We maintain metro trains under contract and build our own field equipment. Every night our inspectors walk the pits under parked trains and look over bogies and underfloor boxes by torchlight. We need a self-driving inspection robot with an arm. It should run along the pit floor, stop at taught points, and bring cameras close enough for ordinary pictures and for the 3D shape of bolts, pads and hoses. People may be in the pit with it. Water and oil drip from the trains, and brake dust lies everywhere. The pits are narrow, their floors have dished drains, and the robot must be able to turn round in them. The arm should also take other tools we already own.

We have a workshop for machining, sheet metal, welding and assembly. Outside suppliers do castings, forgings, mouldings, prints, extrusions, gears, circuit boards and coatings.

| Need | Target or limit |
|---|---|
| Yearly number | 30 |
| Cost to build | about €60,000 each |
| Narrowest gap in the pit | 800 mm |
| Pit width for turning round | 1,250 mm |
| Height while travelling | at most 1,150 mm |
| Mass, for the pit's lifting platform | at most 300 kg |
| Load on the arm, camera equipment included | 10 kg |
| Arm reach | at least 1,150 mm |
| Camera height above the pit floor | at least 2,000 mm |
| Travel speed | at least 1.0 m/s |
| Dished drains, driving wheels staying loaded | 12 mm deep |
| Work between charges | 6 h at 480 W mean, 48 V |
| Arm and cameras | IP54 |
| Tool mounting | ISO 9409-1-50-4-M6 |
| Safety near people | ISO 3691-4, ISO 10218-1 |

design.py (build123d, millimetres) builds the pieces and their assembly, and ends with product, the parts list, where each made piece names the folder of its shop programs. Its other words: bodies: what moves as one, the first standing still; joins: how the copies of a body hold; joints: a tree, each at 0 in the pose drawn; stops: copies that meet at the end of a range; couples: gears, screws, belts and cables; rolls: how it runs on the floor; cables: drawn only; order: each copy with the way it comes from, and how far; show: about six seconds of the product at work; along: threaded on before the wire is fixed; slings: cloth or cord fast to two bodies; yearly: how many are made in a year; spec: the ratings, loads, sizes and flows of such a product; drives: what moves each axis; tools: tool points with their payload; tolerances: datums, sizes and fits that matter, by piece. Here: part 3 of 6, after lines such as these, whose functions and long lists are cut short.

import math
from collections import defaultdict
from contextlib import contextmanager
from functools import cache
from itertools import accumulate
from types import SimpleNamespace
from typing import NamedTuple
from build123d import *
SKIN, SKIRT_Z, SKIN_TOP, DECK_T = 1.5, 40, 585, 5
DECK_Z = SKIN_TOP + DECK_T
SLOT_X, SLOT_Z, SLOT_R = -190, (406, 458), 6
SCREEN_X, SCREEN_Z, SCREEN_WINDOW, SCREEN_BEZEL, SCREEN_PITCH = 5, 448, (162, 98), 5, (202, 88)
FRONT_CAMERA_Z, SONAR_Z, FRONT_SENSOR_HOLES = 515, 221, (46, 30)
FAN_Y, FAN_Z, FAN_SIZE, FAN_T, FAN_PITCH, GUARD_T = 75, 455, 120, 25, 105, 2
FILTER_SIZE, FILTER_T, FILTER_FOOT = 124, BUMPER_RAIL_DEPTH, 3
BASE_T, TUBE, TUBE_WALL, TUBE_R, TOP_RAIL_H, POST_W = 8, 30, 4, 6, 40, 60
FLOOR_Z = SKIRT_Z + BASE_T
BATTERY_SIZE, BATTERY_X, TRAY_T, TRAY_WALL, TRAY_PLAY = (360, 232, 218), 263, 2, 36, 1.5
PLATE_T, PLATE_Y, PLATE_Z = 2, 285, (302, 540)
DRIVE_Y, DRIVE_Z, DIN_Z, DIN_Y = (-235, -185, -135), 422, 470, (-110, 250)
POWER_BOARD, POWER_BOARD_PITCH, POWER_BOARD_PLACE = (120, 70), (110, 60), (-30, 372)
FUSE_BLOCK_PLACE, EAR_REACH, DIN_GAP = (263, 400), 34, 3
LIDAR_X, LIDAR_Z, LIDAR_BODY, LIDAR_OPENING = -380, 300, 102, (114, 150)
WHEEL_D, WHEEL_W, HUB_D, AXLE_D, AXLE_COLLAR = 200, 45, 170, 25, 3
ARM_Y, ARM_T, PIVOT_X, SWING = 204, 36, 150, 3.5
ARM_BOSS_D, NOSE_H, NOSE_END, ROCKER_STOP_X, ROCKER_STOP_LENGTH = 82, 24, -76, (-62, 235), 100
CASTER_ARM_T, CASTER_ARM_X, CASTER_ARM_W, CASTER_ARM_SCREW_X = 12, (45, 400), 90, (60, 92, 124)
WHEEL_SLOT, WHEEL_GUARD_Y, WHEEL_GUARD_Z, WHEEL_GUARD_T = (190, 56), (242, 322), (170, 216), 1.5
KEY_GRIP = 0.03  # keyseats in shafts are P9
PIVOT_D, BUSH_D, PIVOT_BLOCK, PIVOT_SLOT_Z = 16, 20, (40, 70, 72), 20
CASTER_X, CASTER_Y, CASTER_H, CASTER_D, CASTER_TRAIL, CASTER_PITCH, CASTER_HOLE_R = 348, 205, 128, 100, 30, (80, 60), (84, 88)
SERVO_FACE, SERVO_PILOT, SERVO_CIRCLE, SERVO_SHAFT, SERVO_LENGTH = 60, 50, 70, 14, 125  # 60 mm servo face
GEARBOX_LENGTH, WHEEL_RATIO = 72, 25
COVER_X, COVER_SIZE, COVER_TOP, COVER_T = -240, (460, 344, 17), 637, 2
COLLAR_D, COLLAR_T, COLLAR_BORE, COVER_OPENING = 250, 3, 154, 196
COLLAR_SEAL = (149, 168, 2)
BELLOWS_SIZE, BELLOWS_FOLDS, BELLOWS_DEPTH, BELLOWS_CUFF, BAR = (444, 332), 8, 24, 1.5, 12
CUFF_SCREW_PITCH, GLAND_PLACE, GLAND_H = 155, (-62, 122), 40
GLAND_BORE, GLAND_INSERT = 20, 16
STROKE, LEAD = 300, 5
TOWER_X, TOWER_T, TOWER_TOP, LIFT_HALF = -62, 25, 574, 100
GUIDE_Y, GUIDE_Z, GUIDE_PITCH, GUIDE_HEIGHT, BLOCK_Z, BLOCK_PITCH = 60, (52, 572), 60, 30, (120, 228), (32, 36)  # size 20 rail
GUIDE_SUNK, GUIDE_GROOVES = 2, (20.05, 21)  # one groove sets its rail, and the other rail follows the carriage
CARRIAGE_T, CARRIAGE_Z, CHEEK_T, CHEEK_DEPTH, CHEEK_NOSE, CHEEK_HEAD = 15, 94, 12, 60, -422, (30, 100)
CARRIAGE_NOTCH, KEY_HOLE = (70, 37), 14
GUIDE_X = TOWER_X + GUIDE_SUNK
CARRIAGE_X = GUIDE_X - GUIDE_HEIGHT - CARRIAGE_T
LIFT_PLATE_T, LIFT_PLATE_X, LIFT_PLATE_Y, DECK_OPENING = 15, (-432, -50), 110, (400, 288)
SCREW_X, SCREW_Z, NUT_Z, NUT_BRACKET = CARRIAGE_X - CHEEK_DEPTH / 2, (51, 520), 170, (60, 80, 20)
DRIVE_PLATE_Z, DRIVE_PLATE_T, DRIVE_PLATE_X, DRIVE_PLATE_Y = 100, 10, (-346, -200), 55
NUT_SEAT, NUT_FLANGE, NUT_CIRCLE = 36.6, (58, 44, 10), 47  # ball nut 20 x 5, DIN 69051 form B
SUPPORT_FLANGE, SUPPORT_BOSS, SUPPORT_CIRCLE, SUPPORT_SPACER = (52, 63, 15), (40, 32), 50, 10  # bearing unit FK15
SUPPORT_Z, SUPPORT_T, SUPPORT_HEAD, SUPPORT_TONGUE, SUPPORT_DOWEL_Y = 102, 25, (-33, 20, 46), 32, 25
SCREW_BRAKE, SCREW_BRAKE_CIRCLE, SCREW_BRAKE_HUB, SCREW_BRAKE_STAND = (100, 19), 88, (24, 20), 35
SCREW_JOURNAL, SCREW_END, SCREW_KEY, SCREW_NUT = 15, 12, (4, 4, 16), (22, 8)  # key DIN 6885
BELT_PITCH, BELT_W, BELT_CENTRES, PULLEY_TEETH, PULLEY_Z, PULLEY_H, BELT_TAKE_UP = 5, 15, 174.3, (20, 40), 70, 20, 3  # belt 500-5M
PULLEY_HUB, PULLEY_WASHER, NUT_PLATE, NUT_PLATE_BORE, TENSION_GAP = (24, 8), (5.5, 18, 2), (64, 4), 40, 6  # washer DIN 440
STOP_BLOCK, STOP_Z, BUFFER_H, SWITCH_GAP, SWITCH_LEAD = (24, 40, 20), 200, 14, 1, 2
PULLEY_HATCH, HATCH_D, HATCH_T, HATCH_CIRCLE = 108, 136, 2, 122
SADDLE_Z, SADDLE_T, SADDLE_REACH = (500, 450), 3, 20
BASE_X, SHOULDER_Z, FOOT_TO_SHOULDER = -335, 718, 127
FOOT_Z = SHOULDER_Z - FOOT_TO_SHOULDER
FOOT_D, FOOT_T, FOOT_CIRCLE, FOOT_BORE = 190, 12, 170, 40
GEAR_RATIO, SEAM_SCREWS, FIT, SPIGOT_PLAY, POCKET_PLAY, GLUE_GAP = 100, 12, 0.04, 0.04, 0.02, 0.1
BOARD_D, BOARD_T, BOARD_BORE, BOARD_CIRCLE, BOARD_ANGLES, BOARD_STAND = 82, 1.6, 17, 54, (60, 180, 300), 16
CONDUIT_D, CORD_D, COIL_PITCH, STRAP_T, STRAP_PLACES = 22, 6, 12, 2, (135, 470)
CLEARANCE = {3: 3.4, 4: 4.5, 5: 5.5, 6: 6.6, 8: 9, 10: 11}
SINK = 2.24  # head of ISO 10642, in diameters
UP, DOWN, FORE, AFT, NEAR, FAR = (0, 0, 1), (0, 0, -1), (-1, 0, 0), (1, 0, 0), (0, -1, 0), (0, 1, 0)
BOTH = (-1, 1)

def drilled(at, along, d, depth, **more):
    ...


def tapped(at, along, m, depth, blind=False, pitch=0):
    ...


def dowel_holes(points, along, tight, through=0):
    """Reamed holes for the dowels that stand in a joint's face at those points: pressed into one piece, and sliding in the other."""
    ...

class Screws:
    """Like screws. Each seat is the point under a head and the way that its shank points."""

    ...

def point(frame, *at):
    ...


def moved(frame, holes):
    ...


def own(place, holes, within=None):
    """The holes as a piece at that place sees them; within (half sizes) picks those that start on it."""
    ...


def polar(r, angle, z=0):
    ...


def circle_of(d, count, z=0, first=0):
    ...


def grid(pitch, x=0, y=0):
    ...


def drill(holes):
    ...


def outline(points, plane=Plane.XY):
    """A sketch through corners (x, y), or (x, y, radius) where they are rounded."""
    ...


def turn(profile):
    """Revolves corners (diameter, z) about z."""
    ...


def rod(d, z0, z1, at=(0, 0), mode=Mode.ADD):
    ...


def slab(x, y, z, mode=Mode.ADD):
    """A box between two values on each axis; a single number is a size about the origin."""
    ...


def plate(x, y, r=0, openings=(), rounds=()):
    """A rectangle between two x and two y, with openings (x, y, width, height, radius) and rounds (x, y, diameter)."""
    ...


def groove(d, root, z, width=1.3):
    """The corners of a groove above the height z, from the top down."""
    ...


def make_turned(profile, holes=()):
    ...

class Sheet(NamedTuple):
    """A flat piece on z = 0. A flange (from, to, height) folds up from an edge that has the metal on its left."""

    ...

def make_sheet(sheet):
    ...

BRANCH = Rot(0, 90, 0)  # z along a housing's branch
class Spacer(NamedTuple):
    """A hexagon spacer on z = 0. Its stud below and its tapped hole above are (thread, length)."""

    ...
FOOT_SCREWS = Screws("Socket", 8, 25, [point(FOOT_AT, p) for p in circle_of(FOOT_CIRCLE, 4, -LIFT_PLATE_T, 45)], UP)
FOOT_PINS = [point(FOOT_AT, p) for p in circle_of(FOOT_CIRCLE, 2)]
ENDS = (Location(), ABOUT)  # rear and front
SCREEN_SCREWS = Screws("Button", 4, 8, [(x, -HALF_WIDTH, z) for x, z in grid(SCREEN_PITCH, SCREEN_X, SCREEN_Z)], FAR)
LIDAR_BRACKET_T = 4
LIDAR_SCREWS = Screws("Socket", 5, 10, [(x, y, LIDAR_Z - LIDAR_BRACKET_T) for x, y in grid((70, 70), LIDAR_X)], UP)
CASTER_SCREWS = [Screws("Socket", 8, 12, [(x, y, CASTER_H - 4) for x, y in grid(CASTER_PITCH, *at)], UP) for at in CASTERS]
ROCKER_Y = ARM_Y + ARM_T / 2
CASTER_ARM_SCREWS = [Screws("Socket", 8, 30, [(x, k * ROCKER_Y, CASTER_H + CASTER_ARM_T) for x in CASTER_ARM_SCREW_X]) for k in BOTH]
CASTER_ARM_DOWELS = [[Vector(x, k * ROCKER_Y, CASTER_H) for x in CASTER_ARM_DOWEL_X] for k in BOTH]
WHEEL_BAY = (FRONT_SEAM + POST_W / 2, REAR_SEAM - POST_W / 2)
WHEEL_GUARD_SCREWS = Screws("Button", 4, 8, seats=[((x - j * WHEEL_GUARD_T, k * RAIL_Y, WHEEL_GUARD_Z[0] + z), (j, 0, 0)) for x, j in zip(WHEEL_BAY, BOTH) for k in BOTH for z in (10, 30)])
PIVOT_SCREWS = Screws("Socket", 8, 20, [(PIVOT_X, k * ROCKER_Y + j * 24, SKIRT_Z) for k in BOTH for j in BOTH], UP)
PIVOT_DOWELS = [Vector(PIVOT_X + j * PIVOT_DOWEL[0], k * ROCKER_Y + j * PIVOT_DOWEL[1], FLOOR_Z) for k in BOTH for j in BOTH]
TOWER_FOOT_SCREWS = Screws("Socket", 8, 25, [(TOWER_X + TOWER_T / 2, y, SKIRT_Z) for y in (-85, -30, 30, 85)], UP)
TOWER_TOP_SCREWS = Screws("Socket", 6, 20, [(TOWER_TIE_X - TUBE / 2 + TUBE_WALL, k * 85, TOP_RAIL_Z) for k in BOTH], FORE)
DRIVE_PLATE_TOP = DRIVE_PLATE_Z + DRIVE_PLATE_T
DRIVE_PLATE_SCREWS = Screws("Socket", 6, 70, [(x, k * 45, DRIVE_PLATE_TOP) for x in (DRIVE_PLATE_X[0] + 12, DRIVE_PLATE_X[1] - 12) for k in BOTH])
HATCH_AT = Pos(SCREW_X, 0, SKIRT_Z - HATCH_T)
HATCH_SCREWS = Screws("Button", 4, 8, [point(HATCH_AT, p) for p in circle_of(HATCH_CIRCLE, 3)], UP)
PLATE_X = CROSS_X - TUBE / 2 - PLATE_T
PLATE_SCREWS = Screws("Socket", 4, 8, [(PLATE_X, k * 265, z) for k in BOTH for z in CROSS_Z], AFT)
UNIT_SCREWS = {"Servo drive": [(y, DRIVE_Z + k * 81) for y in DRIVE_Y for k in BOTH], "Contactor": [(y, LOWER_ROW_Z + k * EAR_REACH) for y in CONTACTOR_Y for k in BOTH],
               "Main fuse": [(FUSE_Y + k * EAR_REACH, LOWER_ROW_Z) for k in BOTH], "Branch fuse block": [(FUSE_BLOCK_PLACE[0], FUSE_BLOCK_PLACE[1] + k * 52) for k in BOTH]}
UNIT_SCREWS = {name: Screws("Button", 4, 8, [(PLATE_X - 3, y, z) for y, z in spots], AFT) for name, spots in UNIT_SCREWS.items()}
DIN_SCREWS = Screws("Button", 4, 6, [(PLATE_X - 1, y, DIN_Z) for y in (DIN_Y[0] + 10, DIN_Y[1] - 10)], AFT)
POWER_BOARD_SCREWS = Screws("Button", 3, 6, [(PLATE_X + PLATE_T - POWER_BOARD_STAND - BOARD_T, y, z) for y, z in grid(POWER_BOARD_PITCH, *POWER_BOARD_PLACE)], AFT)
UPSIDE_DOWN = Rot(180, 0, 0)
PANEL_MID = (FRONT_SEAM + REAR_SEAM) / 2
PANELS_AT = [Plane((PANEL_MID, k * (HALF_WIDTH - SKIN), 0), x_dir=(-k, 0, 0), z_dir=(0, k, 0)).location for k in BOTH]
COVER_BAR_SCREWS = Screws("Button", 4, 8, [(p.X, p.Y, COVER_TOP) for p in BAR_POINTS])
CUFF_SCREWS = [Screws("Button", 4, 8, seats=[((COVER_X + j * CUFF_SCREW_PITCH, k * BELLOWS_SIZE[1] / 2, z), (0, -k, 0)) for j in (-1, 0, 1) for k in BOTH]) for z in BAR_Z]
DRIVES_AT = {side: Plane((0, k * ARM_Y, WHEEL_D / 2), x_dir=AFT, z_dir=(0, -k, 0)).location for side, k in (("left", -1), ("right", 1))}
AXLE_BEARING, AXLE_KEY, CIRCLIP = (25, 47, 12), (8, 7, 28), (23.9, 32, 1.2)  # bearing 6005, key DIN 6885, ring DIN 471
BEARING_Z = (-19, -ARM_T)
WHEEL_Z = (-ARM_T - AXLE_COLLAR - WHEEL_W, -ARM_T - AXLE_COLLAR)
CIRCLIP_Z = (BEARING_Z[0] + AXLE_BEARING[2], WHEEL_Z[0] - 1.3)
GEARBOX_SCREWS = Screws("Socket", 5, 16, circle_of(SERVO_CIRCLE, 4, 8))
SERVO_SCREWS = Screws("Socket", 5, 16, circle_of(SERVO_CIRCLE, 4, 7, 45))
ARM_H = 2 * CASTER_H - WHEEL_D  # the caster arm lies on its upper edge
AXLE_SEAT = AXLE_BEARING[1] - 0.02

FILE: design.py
SWING_ARM_BORES = [(SERVO_PILOT + FIT, -4, 0), (AXLE_SEAT, BEARING_Z[0], -4), (43, BEARING_Z[1] + AXLE_BEARING[2], BEARING_Z[0]), (AXLE_SEAT, BEARING_Z[1], BEARING_Z[1] + AXLE_BEARING[2])]
# Both edges are tapped, so that the one arm fits either side.
SWING_ARM_HOLES = (GEARBOX_SCREWS.thread(8) + [drilled((PIVOT_X, 0, 0), DOWN, BUSH_D, ARM_T, ream=True), tapped((ROCKER_STOP_X[0], NOSE_H / 2, -ARM_T / 2), NEAR, 10, NOSE_H)]
                   + [h for at, row, dowels in zip(DRIVES_AT.values(), CASTER_ARM_SCREWS, CASTER_ARM_DOWELS) for h in own(at, row.thread(CASTER_ARM_T) + dowel_holes(dowels, DOWN, True))])


def swing_arm_outline():
    with BuildSketch() as sketch:
        add(plate((0, PIVOT_X + PIVOT_BLOCK[0] / 2), ARM_H, 10))
        add(plate((NOSE_END, 0), NOSE_H, 3))
        Circle(ARM_BOSS_D / 2)
        fillet([v for v in sketch.vertices() if abs(Vector(v).length - ARM_BOSS_D / 2) < 1e-6], 10)
    return sketch.sketch


def make_swing_arm():
    with BuildPart() as part:
        extrude(swing_arm_outline(), amount=ARM_T, dir=DOWN)
        for d, z0, z1 in SWING_ARM_BORES:
            rod(d, z0, z1, mode=Mode.SUBTRACT)
        drill(SWING_ARM_HOLES)
    return part.part


CASTER_ARMS_AT = [Pos(0, 0, CASTER_H + CASTER_ARM_T) * UPSIDE_DOWN, Pos(0, 0, CASTER_H)]


def caster_arm():
    """The rocker's tail. Its root is narrowed to pass the drive wheel."""
    (root, end), inner, outer = CASTER_ARM_X, CASTER_Y - CASTER_ARM_W / 2, CASTER_Y + CASTER_ARM_W / 2
    corners = [(root, ARM_Y, 5), (PIVOT_X - 30, inner, 40), (end, inner, 8), (end, outer, 8), (PIVOT_X, outer, 40), (PIVOT_X - 30, ARM_Y + ARM_T, 40), (root, ARM_Y + ARM_T, 5)]
    holes = CASTER_ARM_SCREWS[1].clear(CASTER_ARM_T) + CASTER_SCREWS[3].thread(4, CASTER_ARM_T) + [tapped((ROCKER_STOP_X[1], ROCKER_Y, CASTER_H), UP, 10, CASTER_ARM_T)]
    return Sheet(outline(corners), CASTER_ARM_T, own(CASTER_ARMS_AT[1], holes + dowel_holes(CASTER_ARM_DOWELS[1], UP, False, CASTER_ARM_T)))


def rocker_stop(x, y):
    """The place of a screw whose tip meets the base plate at the end of the rocker's swing.

    The front one, run down, lifts the braked wheel off the floor: a robot without power is then pushed on its four casters.
    """
    angle, reach = math.radians(SWING), abs(x - PIVOT_X) + 4
    return Pos(x, y, round(WHEEL_D / 2 - (WHEEL_D / 2 - FLOOR_Z - reach * math.sin(angle)) / math.cos(angle), 2) + ROCKER_STOP_LENGTH)


WHEEL_GUARDS_AT = [Pos(sum(WHEEL_BAY) / 2, 0, WHEEL_GUARD_Z[1]) * end * UPSIDE_DOWN for end in ENDS]


def wheel_guard():
    """It stands between two main posts, and keeps the tyre's spray off the electrics."""
    t, (inner, outer) = WHEEL_GUARD_T, WHEEL_GUARD_Y
    half = (WHEEL_BAY[1] - WHEEL_BAY[0]) / 2 - 2 * t
    holes = [h for h in own(WHEEL_GUARDS_AT[0], WHEEL_GUARD_SCREWS.clear(t)) if h.at.Y > 0]
    return Sheet(plate(2 * half, WHEEL_GUARD_Y), t, holes, [(a, b, WHEEL_GUARD_Z[1] - WHEEL_GUARD_Z[0]) for a, b in (((half, inner), (half, outer)), ((-half, outer), (-half, inner)))], t)


PIVOTS_AT = [Pos(PIVOT_X, k * ROCKER_Y, FLOOR_Z) for k in BOTH]
PIVOT_SLOT = ARM_T + 0.6
PIVOT_BLOCK_HOLES = own(PIVOTS_AT[0], PIVOT_SCREWS.thread(BASE_T) + dowel_holes(PIVOT_DOWELS, UP, False), PIVOT_BLOCK) + [drilled((0, -PIVOT_BLOCK[1] / 2, WHEEL_D / 2 - FLOOR_Z), FAR, PIVOT_D - 0.04, PIVOT_BLOCK[1], ream=True)]


def make_pivot_block():
    with BuildPart() as part:
        slab(*PIVOT_BLOCK[:2], (0, PIVOT_BLOCK[2]))
        slab(PIVOT_BLOCK[0], PIVOT_SLOT, (PIVOT_SLOT_Z, PIVOT_BLOCK[2]), Mode.SUBTRACT)
        drill(PIVOT_BLOCK_HOLES)
    return part.part


AXLE_SPAN = (WHEEL_Z[0] - 4, -3.3)
AXLE = [(SERVO_SHAFT + FIT, AXLE_SPAN[1]), (AXLE_D - 1, AXLE_SPAN[1]), (AXLE_D + 0.01, AXLE_SPAN[1] - 0.5), *groove(AXLE_D + 0.01, CIRCLIP[0], CIRCLIP_Z[0]), (AXLE_D + 0.01, -ARM_T), (31, -ARM_T), (31, WHEEL_Z[1]),
        (AXLE_D - FIT, WHEEL_Z[1]), *groove(AXLE_D - FIT, CIRCLIP[0], CIRCLIP_Z[1]), (AXLE_D - FIT, AXLE_SPAN[0] + 0.5), (AXLE_D - 1, AXLE_SPAN[0]), (SERVO_SHAFT + FIT, AXLE_SPAN[0])]
KEY_AT = Pos(-AXLE_D / 2 + 4, 0, sum(WHEEL_Z) / 2) * Rot(0, -90, 0)  # the floor of the keyseat
SERVO_KEYWAY, HUB_KEYWAY = (5.05, 9.3), (8.05, 15.8)  # width, and reach from the axis


def make_axle():
    with BuildPart() as part:
        turn(AXLE)
        slab((0, SERVO_KEYWAY[1]), SERVO_KEYWAY[0], AXLE_SPAN, Mode.SUBTRACT)
        with BuildSketch(Plane(KEY_AT)):
            SlotOverall(AXLE_KEY[2], AXLE_KEY[0] - KEY_GRIP)
        extrude(amount=5, mode=Mode.SUBTRACT)
    return part.part


def make_key(w, h, length):
    with BuildPart() as part:
        with BuildSketch():
            SlotOverall(length, w)
        extrude(amount=h)
    return part.part


HUB = [(AXLE_D + 1, 0), (HUB_D - 2, 0), (HUB_D - 0.1, 1), (HUB_D - 0.1, WHEEL_W - 1), (HUB_D - 2, WHEEL_W), (AXLE_D + 1, WHEEL_W), (AXLE_D, WHEEL_W - 0.5), (AXLE_D, 0.5)]
HUB_HOLES = [drilled(p, DOWN, 40, WHEEL_W) for p in circle_of(104, 6, WHEEL_W, 30)]


def make_hub():
    with BuildPart() as part:
        turn(HUB)
        slab((0, HUB_KEYWAY[1]), HUB_KEYWAY[0], (0, WHEEL_W), Mode.SUBTRACT)
        drill(HUB_HOLES)
    return part.part


def make_tyre():
    return make_turned([(HUB_D, 0), (WHEEL_D, 0, 5), (WHEEL_D, WHEEL_W, 5), (HUB_D, WHEEL_W)])


def make_servo():
    """A 400 W servo with brake and encoder: its face lies on z = 0."""
    with BuildPart() as part:
        extrude(plate(SERVO_FACE, SERVO_FACE, 3), amount=SERVO_LENGTH - 25)
        for x, y in grid((SERVO_FACE - 4, SERVO_FACE - 4)):
            rod(20, 7, SERVO_LENGTH, (x, y), Mode.SUBTRACT)
        rod(56, SERVO_LENGTH - 25, SERVO_LENGTH)
        rod(SERVO_PILOT, -3, 0)
        slab((SERVO_FACE / 2, SERVO_FACE / 2 + 12), 20, (70, 96))
        rod(SERVO_SHAFT + 0.1, -3, 6, mode=Mode.SUBTRACT)
        rod(32, 6, 60, mode=Mode.SUBTRACT)
        drill(SERVO_SCREWS.clear(7))
    return part.part


def make_servo_shaft():
    with BuildPart() as part:
        rod(SERVO_SHAFT, -30, 7)
        rod(31, 6.1, 59.9)
        slab((0, 9), 5, (-29, -8))
    return part.part


GEARBOX_THREADS = moved(Pos(0, 0, GEARBOX_LENGTH), SERVO_SCREWS.thread(7))


def make_gearbox():
    with BuildPart() as part:
        rod(82, 0, 8)
        rod(SERVO_PILOT, -3, 0)
        rod(SERVO_FACE - 2, 8, 44)
        extrude(Pos(0, 0, 44) * plate(SERVO_FACE, SERVO_FACE, 3), amount=GEARBOX_LENGTH - 44)
        turn_room = [(0, -3), (SERVO_SHAFT + 0.1, -3), (SERVO_SHAFT + 0.1, 4), (30.2, 4), (30.2, 60), (24.1, 60), (24.1, GEARBOX_LENGTH - 3.5), (SERVO_PILOT + FIT, GEARBOX_LENGTH - 3.5), (SERVO_PILOT + FIT, GEARBOX_LENGTH), (0, GEARBOX_LENGTH)]
        revolve(outline([(d / 2, z) for d, z in turn_room], Plane.XZ), Axis.Z, mode=Mode.SUBTRACT)
        drill(GEARBOX_SCREWS.clear(8) + GEARBOX_THREADS)
    return part.part


def make_gearbox_output():
    with BuildPart() as part:
        rod(SERVO_SHAFT, -34, 5)
        rod(30, 4.1, 38)
        slab((0, 9), 5, (-32, -8))
    return part.part


def keyed_bore(d, keyway, z0, z1):
    rod(d, z0, z1, mode=Mode.SUBTRACT)
    slab((0, keyway[1]), keyway[0], (z0, z1), Mode.SUBTRACT)


def make_gearbox_input():
    with BuildPart() as part:
        rod(30, 38.2, 59.9)
        rod(24, 59, GEARBOX_LENGTH - 4)
        keyed_bore(SERVO_SHAFT - 0.02, SERVO_KEYWAY, 41, GEARBOX_LENGTH)
    return part.part


def make_caster_plate():
    with BuildPart() as part:
        extrude(Pos(0, 0, CASTER_H - 4) * plate(100, 85, 8), amount=4)
        rod(66, CASTER_H - 16, CASTER_H - 4)
        rod(20.1, CASTER_H - 16, CASTER_H - 10, mode=Mode.SUBTRACT)
        rod(40.1, CASTER_H - 10, CASTER_H - 5, mode=Mode.SUBTRACT)
        drill([drilled((x, y, CASTER_H), DOWN, CLEARANCE[8], 4) for x, y in grid(CASTER_PITCH)])
    return part.part


def make_caster_fork():
    top, axle = CASTER_H - 16.05, CASTER_D / 2
    with BuildPart() as part:
        rod(66, top - 4, top)
        rod(20, top, CASTER_H - 9)
        rod(40, CASTER_H - 9.95, CASTER_H - 5.05)
        for k in BOTH:
            extrude(outline([(-24, top - 1), (24, top - 1), (CASTER_TRAIL + 16, axle - 14, 10), (CASTER_TRAIL - 12, axle - 14, 10)], Plane.XZ.offset(k * 19)), amount=2, both=True)
        with Locations(Pos(CASTER_TRAIL, 0, axle) * Rot(90, 0, 0)):
            rod(12, -24, 24)
    return part.part


def make_caster_wheel():
    return make_turned([(12.1, -16.8), (30, -16.8), (34, -10), (76, -10), (80, -16), (CASTER_D, -16, 5), (CASTER_D, 16, 5), (80, 16), (76, 10), (34, 10), (30, 16.8), (12.1, 16.8)])


# ---------------------------------------------------------------- lift below the cover
LIFT_PLATE_Z = FOOT_Z - LIFT_PLATE_T
BACK_X = CARRIAGE_X + CARRIAGE_T
CHEEK_Y = LIFT_HALF - CHEEK_T / 2
GUIDE_HOLES = range(GUIDE_Z[0] + 20, GUIDE_Z[1], GUIDE_PITCH)
GUIDE_SCREWS = Screws("Socket", 5, 20, [(GUIDE_X - 9, k * GUIDE_Y, z) for k in BOTH for z in GUIDE_HOLES], AFT)
BLOCK_SCREWS = Screws("Socket", 5, 20, [(CARRIAGE_X, y, z) for k in BOTH for at in BLOCK_Z for y, z in grid(BLOCK_PITCH, k * GUIDE_Y, at)], AFT)
CHEEK_SCREWS = Screws("Socket", 6, 30, [(BACK_X, k * CHEEK_Y, z) for k in BOTH for z in (110, 250, 400, 550)], FORE)
BRACKET_SCREWS = Screws("Socket", 8, 30, [(BACK_X, k * 30, NUT_Z + NUT_BRACKET[2] / 2) for k in BOTH], FORE)

NUT_FACE = NUT_Z + NUT_BRACKET[2]
NUT_SCREWS = Screws("Socket", 6, 20, [polar(NUT_CIRCLE / 2, k * angle, NUT_FACE + NUT_FLANGE[2]) + Vector(SCREW_X, 0, 0) for k in BOTH for angle in (45, 90, 135)])
STOP_HEIGHTS = (STOP_Z - STOP_BLOCK[2] - BUFFER_H, STOP_Z + STROKE + STOP_BLOCK[2] + BUFFER_H)
DOG_SCREWS = Screws("Socket", 6, 25, [(CARRIAGE_X, k * 12, STOP_Z) for k in BOTH], AFT)
STOP_SCREWS = Screws("Countersunk", 6, 35, [(TOWER_X + TOWER_T, k * 12, z) for z in STOP_HEIGHTS for k in BOTH], FORE)
LIFT_PLATE_SCREWS = Screws("Socket", 6, 30, [(x, k * CHEEK_Y, FOOT_Z) for x in (-400, -255, -125) for k in BOTH] + [(CARRIAGE_X + CARRIAGE_T / 2, k * 50, FOOT_Z) for k in BOTH])
PILLAR_H = COVER_TOP - COVER_T - FOOT_Z
PILLARS = [(x, k * y) for x, y in ((-426, 102), (-160, 70)) for k in BOTH]
COLLAR_ANGLES, COLLAR_SCREW_R = (-25, 25), 112
COVER_PILLAR_SCREWS = Screws("Button", 5, 10, [(x, y, COVER_TOP) for x, y in PILLARS])
COLLARS_AT = [Pos(BASE_X, 0, COVER_TOP) * end for end in ENDS]
COLLAR_SCREWS = Screws("Countersunk", 3, 8, [point(at, polar(COLLAR_SCREW_R, a, COLLAR_T)) for at in COLLARS_AT for a in COLLAR_ANGLES])
MOTOR_AT = Pos(SCREW_X - BELT_CENTRES, 0, DRIVE_PLATE_TOP) * Rot(0, 0, 180)
SCREW_AT = Pos(SCREW_X, 0, 0)
SUPPORT_TOP = SUPPORT_Z + SUPPORT_T
SUPPORT_SCREWS = Screws("Socket", 5, 25, [point(SCREW_AT, p) for p in circle_of(SUPPORT_CIRCLE, 4, SUPPORT_TOP + SUPPORT_FLANGE[2], 45)])
TONGUE_SCREWS = Screws("Countersunk", 8, 40, [(TOWER_X + TOWER_T, k * 11, SUPPORT_TOP - 9) for k in BOTH], FORE)
TONGUE_DOWELS = [Vector(TOWER_X, k * SUPPORT_DOWEL_Y, SUPPORT_Z + SUPPORT_T / 2) for k in BOTH]
BRAKE_PILLAR = Spacer(8, SCREW_BRAKE_STAND, (5, 8), (5, 14))
BRAKE_PILLARS = [point(SCREW_AT, p) for p in circle_of(SCREW_BRAKE_CIRCLE, 3, SUPPORT_Z)]
SCREW_BRAKE_Z = SUPPORT_Z - SCREW_BRAKE_STAND - SCREW_BRAKE[1]
SCREW_BRAKE_SCREWS = Screws("Socket", 5, 30, [(p.X, p.Y, SCREW_BRAKE_Z) for p in BRAKE_PILLARS], UP)
MOTOR_SCREWS = Screws("Socket", 5, 25, [p for p, _ in SERVO_SCREWS.seats])
SWITCH_X = BACK_X + STOP_BLOCK[0] + SWITCH_GAP
SWITCH_HEIGHTS = (STOP_Z - STOP_BLOCK[2] / 2 + SWITCH_LEAD, STOP_Z + STROKE + STOP_BLOCK[2] / 2 - SWITCH_LEAD)  # each trips just before its buffer is met
SADDLES_AT = [Plane((x, LIFT_HALF, z), x_dir=FORE, z_dir=FAR).location for x, z in zip((TOWER_X + TOWER_T / 2, CARRIAGE_X - 15), SADDLE_Z)]
SADDLE_SCREWS = [Screws("Button", 5, 10, [point(at, 0, 0, SADDLE_T)], NEAR) for at in SADDLES_AT]

TOWER_AT = Plane((TOWER_X + TOWER_T, 0, FLOOR_Z), x_dir=UP, z_dir=FORE).location
TOWER = Sheet(plate((0, TOWER_TOP - FLOOR_Z), 2 * LIFT_HALF, 0, [(300, 0, 200, 64, 12)]), TOWER_T,
              own(TOWER_AT, GUIDE_SCREWS.thread(9) + TOWER_FOOT_SCREWS.thread(BASE_T) + TOWER_TOP_SCREWS.thread(TUBE_WALL, TOWER_T) + STOP_SCREWS.clear(TOWER_T)
                  + SADDLE_SCREWS[0].thread(SADDLE_T) + [tapped((TOWER_X, 0, z), AFT, 12, TOWER_T, pitch=1) for z in SWITCH_HEIGHTS]
                  + TONGUE_SCREWS.clear(TOWER_T) + dowel_holes(TONGUE_DOWELS, AFT, True, TOWER_T) + [drilled((TOWER_X, p.Y, p.Z), AFT, KEY_HOLE, TOWER_T) for p, _ in BRACKET_SCREWS.seats]))
TOWER_GROOVES = [Pos(0, k * GUIDE_Y, TOWER_T) * plate((-12, TOWER_TOP - FLOOR_Z + 12), w) for k, w in zip(BOTH, GUIDE_GROOVES)]


def make_tower():
    """The rails' grooves and the bearing bracket's dowel holes are cut in one set-up, which lays the ball screw parallel to the rails."""
    blank = make_sheet(TOWER)
    with BuildPart() as part:
        add(blank)
        for sketch in TOWER_GROOVES:
            extrude(sketch, amount=GUIDE_SUNK, dir=DOWN, mode=Mode.SUBTRACT)
    return part.part


SUPPORT_AT = SCREW_AT * Pos(0, 0, SUPPORT_Z)
TONGUE_HOLES = own(SUPPORT_AT, TONGUE_SCREWS.thread(TOWER_T) + dowel_holes(TONGUE_DOWELS, FORE, False))


def bearing_bracket():
    """Its tongue passes a notch in the carriage and is dowelled to the tower. Its bore takes the bearing unit's pilot; the screw's brake hangs under it."""
    front, back, half = SUPPORT_HEAD
    side = [(front, half, 8), (back, half, 5), (back, SUPPORT_TONGUE, 7), (TOWER_X - SCREW_X, SUPPORT_TONGUE)]
    holes = SUPPORT_SCREWS.thread(SUPPORT_FLANGE[2]) + [tapped(p, UP, 5, BRAKE_PILLAR.stud[1] + 2, blind=True) for p in BRAKE_PILLARS]
    return Sheet(outline([(x, -y, *r) for x, y, *r in side] + side[::-1]) - Circle(SUPPORT_BOSS[0] / 2), SUPPORT_T, own(SUPPORT_AT, holes) + TONGUE_HOLES)


CARRIAGE_AT = Plane((BACK_X, 0, CARRIAGE_Z), x_dir=UP, z_dir=FORE).location
CARRIAGE = Sheet(plate((0, LIFT_PLATE_Z - CARRIAGE_Z), 2 * LIFT_HALF, 0, [(350, 0, 200, 100, 12), (0, 0, 2 * CARRIAGE_NOTCH[1], CARRIAGE_NOTCH[0], 9)]), CARRIAGE_T,
                 own(CARRIAGE_AT, BLOCK_SCREWS.clear(CARRIAGE_T) + CHEEK_SCREWS.clear(CARRIAGE_T) + BRACKET_SCREWS.clear(CARRIAGE_T) + DOG_SCREWS.clear(CARRIAGE_T) + LIFT_PLATE_SCREWS.thread(LIFT_PLATE_T)[-2:]))
CHEEKS_AT = [Plane((CARRIAGE_X, k * CHEEK_Y + CHEEK_T / 2, LIFT_PLATE_Z), x_dir=AFT, z_dir=NEAR).location for k in BOTH]
CHEEK_HOLE = (-100, -48, 44)
CHEEK_OUTLINE = [(0, 0), (CHEEK_NOSE - CARRIAGE_X, 0), (CHEEK_NOSE - CARRIAGE_X, -CHEEK_HEAD[0], 10), (-CHEEK_DEPTH, -CHEEK_HEAD[1] - 10, 25), (-CHEEK_DEPTH, CARRIAGE_Z - LIFT_PLATE_Z, 10), (0, CARRIAGE_Z - LIFT_PLATE_Z)]
CHEEK_HOLES = own(CHEEKS_AT[0], CHEEK_SCREWS.thread(CARRIAGE_T) + LIFT_PLATE_SCREWS.thread(LIFT_PLATE_T), (600, 600, CHEEK_T)) + own(CHEEKS_AT[1], SADDLE_SCREWS[1].thread(SADDLE_T, CHEEK_T))
CHEEK = Sheet(outline(CHEEK_OUTLINE) - Pos(*CHEEK_HOLE[:2]) * Circle(CHEEK_HOLE[2] / 2), CHEEK_T, CHEEK_HOLES)
LIFT_PLATE_AT = Pos(BASE_X, 0, LIFT_PLATE_Z)
LIFT_PLATE = Sheet(plate(tuple(x - BASE_X for x in LIFT_PLATE_X), 2 * LIFT_PLATE_Y, 10, rounds=[(0, 0, FOOT_BORE)]), LIFT_PLATE_T,
                   own(LIFT_PLATE_AT, LIFT_PLATE_SCREWS.clear(LIFT_PLATE_T) + FOOT_SCREWS.clear(LIFT_PLATE_T) + [drilled(p, DOWN, 7.98, LIFT_PLATE_T, ream=True) for p in FOOT_PINS] + [tapped((x, y, FOOT_Z), DOWN, 6, LIFT_PLATE_T) for x, y in PILLARS]))
BRACKET_AT = Pos(SCREW_X, 0, NUT_Z)
BRACKET = Sheet(plate(*NUT_BRACKET[:2], rounds=[(0, 0, NUT_SEAT)]), NUT_BRACKET[2], own(BRACKET_AT, NUT_SCREWS.thread(NUT_FLANGE[2]) + BRACKET_SCREWS.thread(CARRIAGE_T)))
DRIVE_PLATE_AT = Pos(SCREW_X, 0, DRIVE_PLATE_Z)
# The motor slides in slots to tension the belt.
MOTOR_SLOTS = [(p.X - BELT_CENTRES, p.Y, d + 2 * BELT_TAKE_UP, d, d / 2 - 0.1) for p, d in [(Vector(), SERVO_PILOT + 0.2), *[(p, 5.8) for p, _ in MOTOR_SCREWS.seats]]]
DRIVE_PLATE = Sheet(plate(tuple(x - SCREW_X for x in DRIVE_PLATE_X), 2 * DRIVE_PLATE_Y, 6, MOTOR_SLOTS), DRIVE_PLATE_T, own(DRIVE_PLATE_AT, DRIVE_PLATE_SCREWS.clear(DRIVE_PLATE_T)))
NUT_PLATE_AT = MOTOR_AT * Pos(0, 0, -DRIVE_PLATE_T - NUT_PLATE[1])
TENSION_SCREW = Screws("Socket", 4, 16, [(DRIVE_PLATE_X[0] - 16, 0, DRIVE_PLATE_TOP - 2.5)], AFT)


def motor_nut_plate():
    """It takes the motor's four screws under the drive plate. The screw in its upstand bears on that plate's end, and draws the belt tight."""
    w, t = NUT_PLATE
    end = MOTOR_AT.position.X - DRIVE_PLATE_X[0] + TENSION_GAP - t
    holes = moved(MOTOR_AT, MOTOR_SCREWS.thread(7 + DRIVE_PLATE_T, t)) + TENSION_SCREW.thread(TENSION_SCREW.length - TENSION_GAP - t, t)
    return Sheet(plate((-w / 2, end), w, rounds=[(0, 0, NUT_PLATE_BORE)]), t, own(NUT_PLATE_AT, holes), [((end, -w / 2), (end, w / 2), 6 * t)], t)


STOP = Sheet(plate(STOP_BLOCK[2], STOP_BLOCK[1]), STOP_BLOCK[0], [tapped((0, k * 12, 0), UP, 6, 12, blind=True) for k in BOTH])
DRIVE_SPACER = [(CLEARANCE[6], 0), (14, 0), (14, DRIVE_PLATE_Z - FLOOR_Z), (CLEARANCE[6], DRIVE_PLATE_Z - FLOOR_Z)]
PILLAR = Spacer(10, PILLAR_H, (6, 10), (5, 12))
COVER_AT = Pos(COVER_X, 0, COVER_TOP) * UPSIDE_DOWN
COVER_FLAT = [size / 2 - 2 * COVER_T for size in COVER_SIZE[:2]]
COVER_CORNERS = [(i * COVER_FLAT[0], j * COVER_FLAT[1]) for i, j in ((-1, -1), (1, -1), (1, 1), (-1, 1))]
LIFT_COVER = Sheet(plate(2 * COVER_FLAT[0], 2 * COVER_FLAT[1], rounds=[(BASE_X - COVER_X, 0, COVER_OPENING), (GLAND_PLACE[0] - COVER_X, -GLAND_PLACE[1], 25.4)]), COVER_T,
                   own(COVER_AT, COVER_BAR_SCREWS.clear(COVER_T) + COVER_PILLAR_SCREWS.clear(COVER_T) + COLLAR_SCREWS.clinch(COLLAR_T, COVER_T)),
                   [(a, b, COVER_SIZE[2]) for a, b in zip(COVER_CORNERS, COVER_CORNERS[1:] + COVER_CORNERS[:1])], COVER_T)


def pulley_cover():
    """It closes the hatch under the screw's pulley and brake against fingers and splashes."""
    with BuildSketch() as sketch:
        Circle(HATCH_D / 2)
    return Sheet(sketch.sketch, HATCH_T, own(HATCH_AT, HATCH_SCREWS.clear(HATCH_T)))


def collar_half():
    with BuildSketch() as sketch:
        Circle(COLLAR_D / 2)
        Circle(COLLAR_BORE / 2, mode=Mode.SUBTRACT)
        with Locations((0.25 + COLLAR_D / 2, 0)):
            Rectangle(COLLAR_D, COLLAR_D + 2, mode=Mode.INTERSECT)
    return Sheet(sketch.sketch, COLLAR_T, [drilled(polar(COLLAR_SCREW_R, a, COLLAR_T), DOWN, CLEARANCE[3], COLLAR_T, sink=COLLAR_SCREWS.sink) for a in COLLAR_ANGLES])


def collar_seal():
    """It grips the base's housing and wipes the collar, so that drips from the train stay outside."""
    with BuildSketch() as sketch:
        Circle(COLLAR_SEAL[1] / 2)
        Circle(COLLAR_SEAL[0] / 2, mode=Mode.SUBTRACT)
    return Sheet(sketch.sketch, COLLAR_SEAL[2])


def make_bellows():
    """Cuffs at both ends, and pleats of coated fabric between them. It stands on z = 0."""
    foot, head = BAR + 0.5, COVER_TOP - COVER_T - DECK_Z - BAR - 0.5
    rises = [(foot + (head - foot) * k / (2 * BELLOWS_FOLDS), BELLOWS_DEPTH * (k % 2)) for k in range(2 * BELLOWS_FOLDS + 1)]
    outside = [(0, 0), *rises, (head + foot, 0)]
    inside = [(0, BELLOWS_CUFF), (foot - 0.4, BELLOWS_CUFF), *[(z, inset + 5) for z, inset in rises], (head + 0.4, BELLOWS_CUFF), (head + foot, BELLOWS_CUFF)]
    with BuildPart() as part:
        for rows, mode in ((outside, Mode.ADD), (inside, Mode.SUBTRACT)):
            loft([Pos(0, 0, z) * plate(BELLOWS_SIZE[0] - 2 * inset, BELLOWS_SIZE[1] - 2 * inset) for z, inset in rows], ruled=True, mode=mode)
        drill(own(Pos(COVER_X, 0, DECK_Z), [h for row in CUFF_SCREWS for h in row.clear(BELLOWS_CUFF)]))
    return part.part


def guide_section(play=0):
    half = [(10, 0), (10, 8), (8, 10), (8, 12), (10, 14), (10, 17.5 + play)]
    return [(y + play, x) for y, x in half] + [(-y - play, x) for y, x in reversed(half)]


GUIDE_AT = [Plane((GUIDE_X, k * GUIDE_Y, 0), x_dir=FAR, z_dir=UP).location for k in BOTH]  # its y points forward


def make_guide_rail():
    with BuildPart() as part:
        extrude(outline(guide_section(), Plane.XY.offset(GUIDE_Z[0])), amount=GUIDE_Z[1] - GUIDE_Z[0], dir=UP)
        drill([h for z in GUIDE_HOLES for h in (drilled((0, 17.5, z), NEAR, 6, 17.5), drilled((0, 17.5, z), NEAR, 9.5, 8.1))])
    return part.part


BLOCK_THREADS = [tapped((x, GUIDE_HEIGHT, z), NEAR, 5, 7, blind=True) for x, z in grid(BLOCK_PITCH)]


def make_guide_block():
    with BuildPart() as part:
        slab(44, (4.6, GUIDE_HEIGHT), 52)
        slab(43, (4.6, GUIDE_HEIGHT - 0.5), 77.5)
        extrude(outline(guide_section(0.03)), amount=40, both=True, mode=Mode.SUBTRACT)
        drill(BLOCK_THREADS)
    return part.part


SUPPORT_SPAN = (SUPPORT_TOP + SUPPORT_FLANGE[2] - SUPPORT_BOSS[1], SUPPORT_TOP + SUPPORT_FLANGE[2])
SLEEVE_Z = (SUPPORT_SPAN[0] - 1, SUPPORT_SPAN[1] + 1)
PULLEY_TOP, HUB_Z = PULLEY_Z + PULLEY_H, PULLEY_Z - SCREW_BRAKE_HUB[1]
NUT_TOP = SLEEVE_Z[0] - SUPPORT_SPACER  # a spacer brings the lock nut out under the bracket, where a spanner reaches it
SCREW_THREAD = {"male": True, "d": SCREW_JOURNAL, "pitch": 1, "from": [0, 0, NUT_TOP + 1], "to": [0, 0, PULLEY_TOP]}
END_SCREW = Screws("Socket", 5, 12, [(0, 0, HUB_Z - PULLEY_WASHER[2])], UP)
END_THREAD = END_SCREW.thread(SCREW_Z[0] - HUB_Z + PULLEY_WASHER[2])
SCREW_KEYS_AT = [Pos(SCREW_END / 2 - 2.5, 0, z) * BRANCH for z in ((PULLEY_Z + PULLEY_TOP) / 2, (HUB_Z + PULLEY_Z) / 2)]  # the floors of the keyseats


def make_ball_screw():
    with BuildPart() as part:
        turn([(0, SCREW_Z[0]), (SCREW_END, SCREW_Z[0]), (SCREW_END, PULLEY_TOP), (SCREW_JOURNAL, PULLEY_TOP), (SCREW_JOURNAL, SLEEVE_Z[1]), (20, SLEEVE_Z[1]), (20, SCREW_Z[1] - 1), (18, SCREW_Z[1]), (0, SCREW_Z[1])])
        with BuildSketch(*map(Plane, SCREW_KEYS_AT)):
            SlotOverall(SCREW_KEY[2], SCREW_KEY[0] - KEY_GRIP)
        extrude(amount=SCREW_KEY[1], mode=Mode.SUBTRACT)
        drill(END_THREAD)
    return part.part


def make_ball_nut():
    d, flats, thick = NUT_FLANGE
    with BuildPart() as part:
        turn([(20.1, NUT_FACE + thick), (d, NUT_FACE + thick), (d, NUT_FACE), (36, NUT_FACE), (36, NUT_FACE - 41), (20.1, NUT_FACE - 41)])
        slab(flats, 2 * d, (0, SCREW_Z[1]), Mode.INTERSECT)
        drill(own(SCREW_AT, NUT_SCREWS.clear(thick)))
    return part.part


def make_screw_support():
    across, corners, thick = SUPPORT_FLANGE
    with BuildPart() as part:
        rod(corners, SUPPORT_TOP, SUPPORT_SPAN[1])
        slab(across, across, (0, SCREW_Z[1]), Mode.INTERSECT)
        rod(SUPPORT_BOSS[0] - FIT, *SUPPORT_SPAN)
        rod(22.1, *SLEEVE_Z, mode=Mode.SUBTRACT)
        rod(28.1, SLEEVE_Z[0] + 4, SLEEVE_Z[1] - 10, mode=Mode.SUBTRACT)
        drill(own(SCREW_AT, SUPPORT_SCREWS.clear(thick)))
    return part.part


def make_support_sleeve():
    """The inner rings and their spacers, which the lock nut clamps against the screw's shoulder."""
    (z0, z1), bore = SLEEVE_Z, SCREW_JOURNAL + 0.01
    return make_turned([(bore, z0), (22, z0), (22, z0 + 4.05), (28, z0 + 4.05), (28, z1 - 10.05), (22, z1 - 10.05), (22, z1), (bore, z1)])


def make_bearing_nut():
    across, height = SCREW_NUT
    with BuildPart() as part:
        extrude(plate(across, across, 4, rounds=[(0, 0, SCREW_JOURNAL)]), amount=-height)
    return part.part


PULLEY_D = [round(teeth * BELT_PITCH / math.pi - 1.14, 1) for teeth in PULLEY_TEETH]  # HTD 5M outside diameters
PULLEY_BORES = ((SERVO_SHAFT, SERVO_KEYWAY), (SCREW_END, (4.05, 7.8)))
PULLEY_WALL = (PULLEY_HUB[0] - SERVO_SHAFT) / 2
PULLEY_SCREW = Screws("Set", 4, 5, [(0, -PULLEY_HUB[0] / 2, PULLEY_H + PULLEY_HUB[1] / 2)], FAR)


def make_pulley(k):
    """Both are flanged, and the motor's (0) has a hub; the screw's (1) goes on with the belt round it. Teeth aren't drawn"""
    d, (bore, keyway) = PULLEY_D[k], PULLEY_BORES[k]
    rim = [(d + 6, 0), (d + 6, 1.5), (d, 1.5), (d, PULLEY_H - 1.5), (d + 6, PULLEY_H - 1.5), (d + 6, PULLEY_H)]
    with BuildPart() as part:
        turn([(0, 0), *rim, (0, PULLEY_H)])
        if not k:
            rod(PULLEY_HUB[0], PULLEY_H, PULLEY_H + PULLEY_HUB[1])
            drill(PULLEY_SCREW.thread(0, PULLEY_WALL))
        keyed_bore(bore + 0.02, keyway, 0, PULLEY_H + PULLEY_HUB[1])
    return part.part


BRAKE_DISC = (70, SCREW_BRAKE_Z + 13, SCREW_BRAKE_Z + 16)


def make_screw_brake():
    """Its springs hold the screw itself with ten times the 0.4 N m that the loaded lift asks, whatever becomes of the belt."""
    (d, height), (disc, z0, z1) = SCREW_BRAKE, BRAKE_DISC
    with BuildPart() as part:
        rod(d, SCREW_BRAKE_Z, SCREW_BRAKE_Z + height)
        rod(SCREW_BRAKE_HUB[0] + 2, SCREW_BRAKE_Z, SCREW_BRAKE_Z + height, mode=Mode.SUBTRACT)
        rod(disc + 2, z0 - 0.1, z1 + 0.1, mode=Mode.SUBTRACT)
        drill(own(SCREW_AT, SCREW_BRAKE_SCREWS.clear(height)))
    return part.part


def make_screw_brake_hub():
    bore, keyway = PULLEY_BORES[1]
    with BuildPart() as part:
        rod(SCREW_BRAKE_HUB[0], HUB_Z, PULLEY_Z)
        rod(*BRAKE_DISC)
        keyed_bore(bore + 0.02, keyway, HUB_Z, PULLEY_Z)
    return part.part


def make_cable_saddle():
    """A screw-on saddle with its tie, which holds one end of the lift's hanging cables."""
    with BuildPart() as part:
        slab((-7, SADDLE_REACH + 13), 12, (0, SADDLE_T))
        slab((SADDLE_REACH - 13, SADDLE_REACH + 13), 6, (0, SADDLE_T + 9))
        slab((SADDLE_REACH - 11, SADDLE_REACH + 11), 8, (SADDLE_T, SADDLE_T + 7), Mode.SUBTRACT)
        drill([drilled((0, 0, SADDLE_T), DOWN, CLEARANCE[5], SADDLE_T)])
    return part.part


def make_belt():
    slope = math.degrees(math.asin((PULLEY_D[1] - PULLEY_D[0]) / 2 / BELT_CENTRES))
    with BuildPart() as part:
        for more, mode in ((1.7, Mode.ADD), (0, Mode.SUBTRACT)):
            small, large = [d / 2 + more for d in PULLEY_D]
            a, b = [polar(large, k * (90 + slope)) for k in BOTH], [polar(small, k * (90 + slope)) - Vector(BELT_CENTRES, 0) for k in BOTH]
            with BuildSketch():
                with BuildLine():
                    ThreePointArc(a[0], (large, 0), a[1])
                    ThreePointArc(b[0], (-BELT_CENTRES - small, 0), b[1])
                    Line(a[0], b[0])
                    Line(a[1], b[1])
                make_face()
            extrude(amount=BELT_W, dir=UP, mode=mode)
    return part.part


PLATE_AT = Plane((PLATE_X + PLATE_T, 0, 0), x_dir=NEAR, z_dir=FORE).location
ELECTRICAL_PLATE = Sheet(plate(2 * PLATE_Y, PLATE_Z, 5, [(-198, 410, 76, 20, 8), (30, 425, 100, 14, 6), (268, 420, 20, 120, 8)]), PLATE_T,
                         own(PLATE_AT, PLATE_SCREWS.clear(PLATE_T) + [h for row in UNIT_SCREWS.values() for h in row.clinch(3, PLATE_T)] + DIN_SCREWS.clinch(1, PLATE_T)
                             + [drilled((PLATE_X, p.Y, p.Z), AFT, 4.2, PLATE_T, ream=True) for p, _ in POWER_BOARD_SCREWS.seats]))
DIN_SIZES = {"Charge relay": (26, 80), "Safety controller": (45, 110), "Motion controller": (70, 100), "Ethernet switch": (45, 95), "Radio": (35, 90),
             "Precharge relay": (22, 80), "Converter 24 V": (55, 115), "Converter 12 V": (32, 100)}  # width, depth
DIN_STARTS = accumulate((w + DIN_GAP for w, _ in DIN_SIZES.values()), initial=DIN_Y[0])
DIN_UNITS = {name: (start + w / 2, w, depth) for start, (name, (w, depth)) in zip(DIN_STARTS, DIN_SIZES.items())}


def on_plate(y, z):
    """The frame of a unit on the electrical plate: y is up, z points forward."""
    return PLATE_AT * Pos(-y, z, PLATE_T)


def make_unit(size, ears, ear_size):
    """A boxed unit on a 3 mm foot with screw holes, with a raised block on its face."""
    w, h, depth = size
    with BuildPart() as part:
        extrude(plate(w, h, 2), amount=depth - 8)
        slab(w - 10, h - 20, (0, depth))
        extrude(plate(*ear_size, 2), amount=3)
        drill([drilled((x, y, 3), DOWN, CLEARANCE[4], 3) for x, y in ears])
    return part.part


def make_din_rail():
    half = [(13.5, 0), (13.5, 6.5), (17.5, 6.5), (17.5, 7.5), (12.5, 7.5), (12.5, 1)]  # EN 60715, 35 x 7.5
    with BuildPart() as part:
        extrude(outline(half + [(-y, z) for y, z in reversed(half)], Plane.YZ), amount=(DIN_Y[1] - DIN_Y[0]) / 2, both=True)
        drill(own(on_plate(sum(DIN_Y) / 2, DIN_Z), DIN_SCREWS.clear(1)))
    return part.part


def make_din_unit(name):
    _, w, depth = DIN_UNITS[name]
    with BuildPart() as part:
        slab(w, 90, (3.5, depth - 12))
        slab(w, 50, (3.5, depth))
        slab(w, 35.1, (6.4, 7.5), Mode.SUBTRACT)
        slab(w, 32, (0, 7), Mode.SUBTRACT)
    return part.part


def make_power_board():
    return make_sheet(Sheet(plate(*POWER_BOARD), BOARD_T, [drilled((x, y, BOARD_T), DOWN, 3.2, BOARD_T) for x, y in grid(POWER_BOARD_PITCH)]))


def make_battery():
    """It is drawn out by the handle on its rear face, and carried by a grip in each side."""
    back, side = BATTERY_SIZE[0] / 2, BATTERY_SIZE[1] / 2
    with BuildPart() as part:
        extrude(plate(*BATTERY_SIZE[:2], 6), amount=BATTERY_SIZE[2])
        chamfer(part.edges().group_by(Axis.Z)[0], 2)
        slab((-back - 25, 0), 56, (160, 182))
        extrude(Pos(0, 0, 130) * plate((back - 10, back + 27), 130, 8, [(back + 10, 0, 20, 110, 3)]), amount=16)
        for k in BOTH:
            slab(110, (k * (side - 20), k * side), (150, 180), Mode.SUBTRACT)
    return part.part


LIDAR_THREADS = own(Pos(LIDAR_X, 0, LIDAR_Z), LIDAR_SCREWS.thread(LIDAR_BRACKET_T))
LIDAR_HEAD = (SLOT_Z[0] + 4 - LIDAR_Z, SLOT_Z[1] - 4 - LIDAR_Z)


def make_lidar():
    with BuildPart() as part:
        extrude(plate(LIDAR_BODY, LIDAR_BODY, 12), amount=LIDAR_HEAD[0] - 6)
        turn([(0, 50), (96, 50), (96, LIDAR_HEAD[0]), (62, LIDAR_HEAD[0]), (74, LIDAR_HEAD[1] - 5), (74, LIDAR_HEAD[1]), (0, LIDAR_HEAD[1])])
        drill(LIDAR_THREADS)
    return part.part


SCREEN_AT = PANELS_AT[0] * Pos(SCREEN_X - PANEL_MID, SCREEN_Z, 0)
SCREEN_THREADS = own(SCREEN_AT, SCREEN_SCREWS.thread(SKIN))


def make_screen():
    with BuildPart() as part:
        extrude(plate(216, 130, 5), amount=-14)
        slab(180, 110, (-36, -14))
        extrude(plate(SCREEN_WINDOW[0] - 1, SCREEN_WINDOW[1] - 1, 2), amount=1)
        slab(*[size - 2 * SCREEN_BEZEL for size in SCREEN_WINDOW], (0.2, 1), Mode.SUBTRACT)
        drill(SCREEN_THREADS)
    return part.part


def make_fan():
    with BuildPart() as part:
        extrude(plate(FAN_SIZE, FAN_SIZE, 6, rounds=[(0, 0, FAN_SIZE - 5)]), amount=-FAN_T)
        rod(44, 1 - FAN_T, -2)
        for angle in (45, 135):
            with Locations(Rot(0, 0, angle)):
                slab(FAN_SIZE, 5, (-FAN_T, 3 - FAN_T))
        for k in range(7):
            with Locations(Rot(0, 0, 360 * k / 7) * Pos(37, 0, -11) * Rot(35, 0, 0)):
                Box(36, 24, 1.5)
        drill([drilled((x, y, 0), DOWN, CLEARANCE[4], FAN_T) for x, y in grid((FAN_PITCH, FAN_PITCH))])
    return part.part


def make_fan_guard():
    with BuildPart() as part:
        with BuildSketch():
            for d in range(FAN_SIZE - 4, 0, -16):
                Circle(d / 2)
                Circle(d / 2 - 1.6, mode=Mode.SUBTRACT)
            with PolarLocations(0, 2, 45, 180):
                Rectangle(FAN_PITCH * math.sqrt(2), 3)
            with GridLocations(FAN_PITCH, FAN_PITCH, 2, 2):
                Circle(4.5)
                Circle(CLEARANCE[4] / 2, mode=Mode.SUBTRACT)
        extrude(amount=-GUARD_T)
    return part.part


def make_fan_filter():
    """The fans blow in through it, so the body stands under a slight pressure and its floor openings draw no dust. The mat isn't drawn"""
    corners = grid((FAN_PITCH, FAN_PITCH))
    with BuildPart() as part:
        extrude(plate(FILTER_SIZE, FILTER_SIZE, 5, [(0, 11 * row, 92, 8, 2) for row in range(-4, 5)]), amount=FILTER_T)
        for at in corners:
            rod(9, FILTER_FOOT, FILTER_T, at, Mode.SUBTRACT)
        drill([drilled((x, y, 0), UP, CLEARANCE[4], FILTER_FOOT) for x, y in corners])
    return part.part


# Panel parts have the panel's face on z = 0 and a threaded barrel below it: (barrel, length, profile above the panel).
PANEL_PARTS = {
    "Stop button": (22, 48, [(30, 0), (30, 8), (24, 10), (24, 18), (40, 20), (40, 38, 6), (0, 40)]),
    "Halt button": (22, 40, [(29, 0), (29, 14), (24, 15), (24, 26, 3), (0, 26)]),
    "Start button": (22, 40, [(29, 0), (29, 9), (23, 10), (23, 12), (0, 12)]),
    "Key switch": (22, 40, [(29, 0), (29, 14), (22, 16), (20, 32, 3), (0, 32)]),
    "Mode selector": (22, 40, [(29, 0), (29, 16), (24, 17), (22, 34, 3), (0, 34)]),
    "Isolator": (22, 26, [(48, 0), (48, 6), (36, 7), (32, 19, 3), (0, 19)]),
    "Charging socket": (22, 26, [(30, 0), (30, 3), (26, 4), (26, 9), (28, 9), (28, 20, 2), (0, 20)]),
    "Front camera": (FRONT_SENSOR_HOLES[0], 36, [(56, 0), (56, 2), (48, 3), (44, 1), (0, 1)]),
    "Ultrasonic sensor": (FRONT_SENSOR_HOLES[1], 40, [(38, 0), (38, 2), (34, 3), (0, 3)]),
    "Conduit gland": (25, 12, [(36, 0), (36, 8), (32, 9), (32, 16), (36, 17), (36, GLAND_H, 5), (0, GLAND_H)]),
}


def make_panel_part(name):
    d, length, head = PANEL_PARTS[name]
    with BuildPart() as part:
        turn([(0, -length), (d, -length), (d, 0), *head])
        if name == "Conduit gland":  # the cord's plug passes its body; its cap nut closes a slit rubber insert on the cord, which seals and grips it
            rod(GLAND_BORE, -length, GLAND_H - GLAND_INSERT, mode=Mode.SUBTRACT)
            rod(CORD_D, 0, GLAND_H, mode=Mode.SUBTRACT)
    return part.part


def make_ring_nut(d):
    with BuildPart() as part:
        with BuildSketch():
            RegularPolygon(d / 2 + 3, 8, major_radius=False)
            Circle(d / 2, mode=Mode.SUBTRACT)
        extrude(amount=-5)
    return part.part


def make_block(x, y, z):
    with BuildPart() as part:
        extrude(plate(x, y, min(x, y) / 8), amount=z)
    return part.part


def make_pin(d, length):
    with BuildPart() as part:
        rod(d, 0, length)
        chamfer(part.edges().filter_by(GeomType.CIRCLE), min(d / 10, 0.8))
    return part.part


# ---------------------------------------------------------------- standard parts
SOCKET_HEAD, HEX_KEY = {3: 5.5, 4: 7, 5: 8.5, 6: 10, 8: 13}, {3: 2.5, 4: 3, 5: 4, 6: 5, 8: 6}
STANDARD = {"Socket": "ISO4762", "Button": "ISO7380", "Countersunk": "ISO10642", "Set": "ISO4026", "Hex": "ISO4017"}


def make_screw(head, m, length):
    shank, top = [(0, -length), (0.8 * m, -length), (m, 0.1 * m - length)], {"Socket": m, "Button": 0.55 * m}.get(head, 0)
    crown = {"Socket": [(m, 0), (SOCKET_HEAD[m], 0), (SOCKET_HEAD[m], 0.9 * m), (0.9 * SOCKET_HEAD[m], m)],
             "Button": [(m, 0), (1.9 * m, 0), (1.9 * m, 0.08 * m), (1.5 * m, 0.36 * m), (0.8 * m, top)],
             "Countersunk": [(m, (1 - SINK) * m / 2), (SINK * m, 0)], "Set": [(m, 0)]}[head]
    with BuildPart() as part:
        turn([*shank, *crown, (0, top)])
        with BuildSketch(Plane.XY.offset(top)):
            RegularPolygon({"Socket": HEX_KEY[m], "Set": m / 2}.get(head, 0.62 * m) / 2, 6, major_radius=False)
        extrude(amount=-0.42 * m, mode=Mode.SUBTRACT)
    return part.part


def make_hex_screw(m, length, across, height):
    with BuildPart() as part:
        with BuildSketch():
            RegularPolygon(across / 2, 6, major_radius=False)
        extrude(amount=height)
        turn([(0, -length), (m - 2, -length), (m, 1 - length), (m, 0), (0, 0)])
    return part.part


def make_tapping_screw():
    return make_turned([(0, -9.5), (0.6, -9.5), (2.9, -7.2), (2.9, 0), (5.5, 0), (5.5, 1.4), (3.6, 2.4), (0, 2.4)])


def make_nut(m, across, height, insert=0):
    """A hexagon nut; insert is the height over a nylon locking ring."""
    with BuildPart() as part:
        with BuildSketch():
            RegularPolygon(across / 2, 6, major_radius=False)
        extrude(amount=height)
        if insert:
            rod(0.94 * across, height, insert)
        rod(m, 0, insert or height, mode=Mode.SUBTRACT)
    return part.part
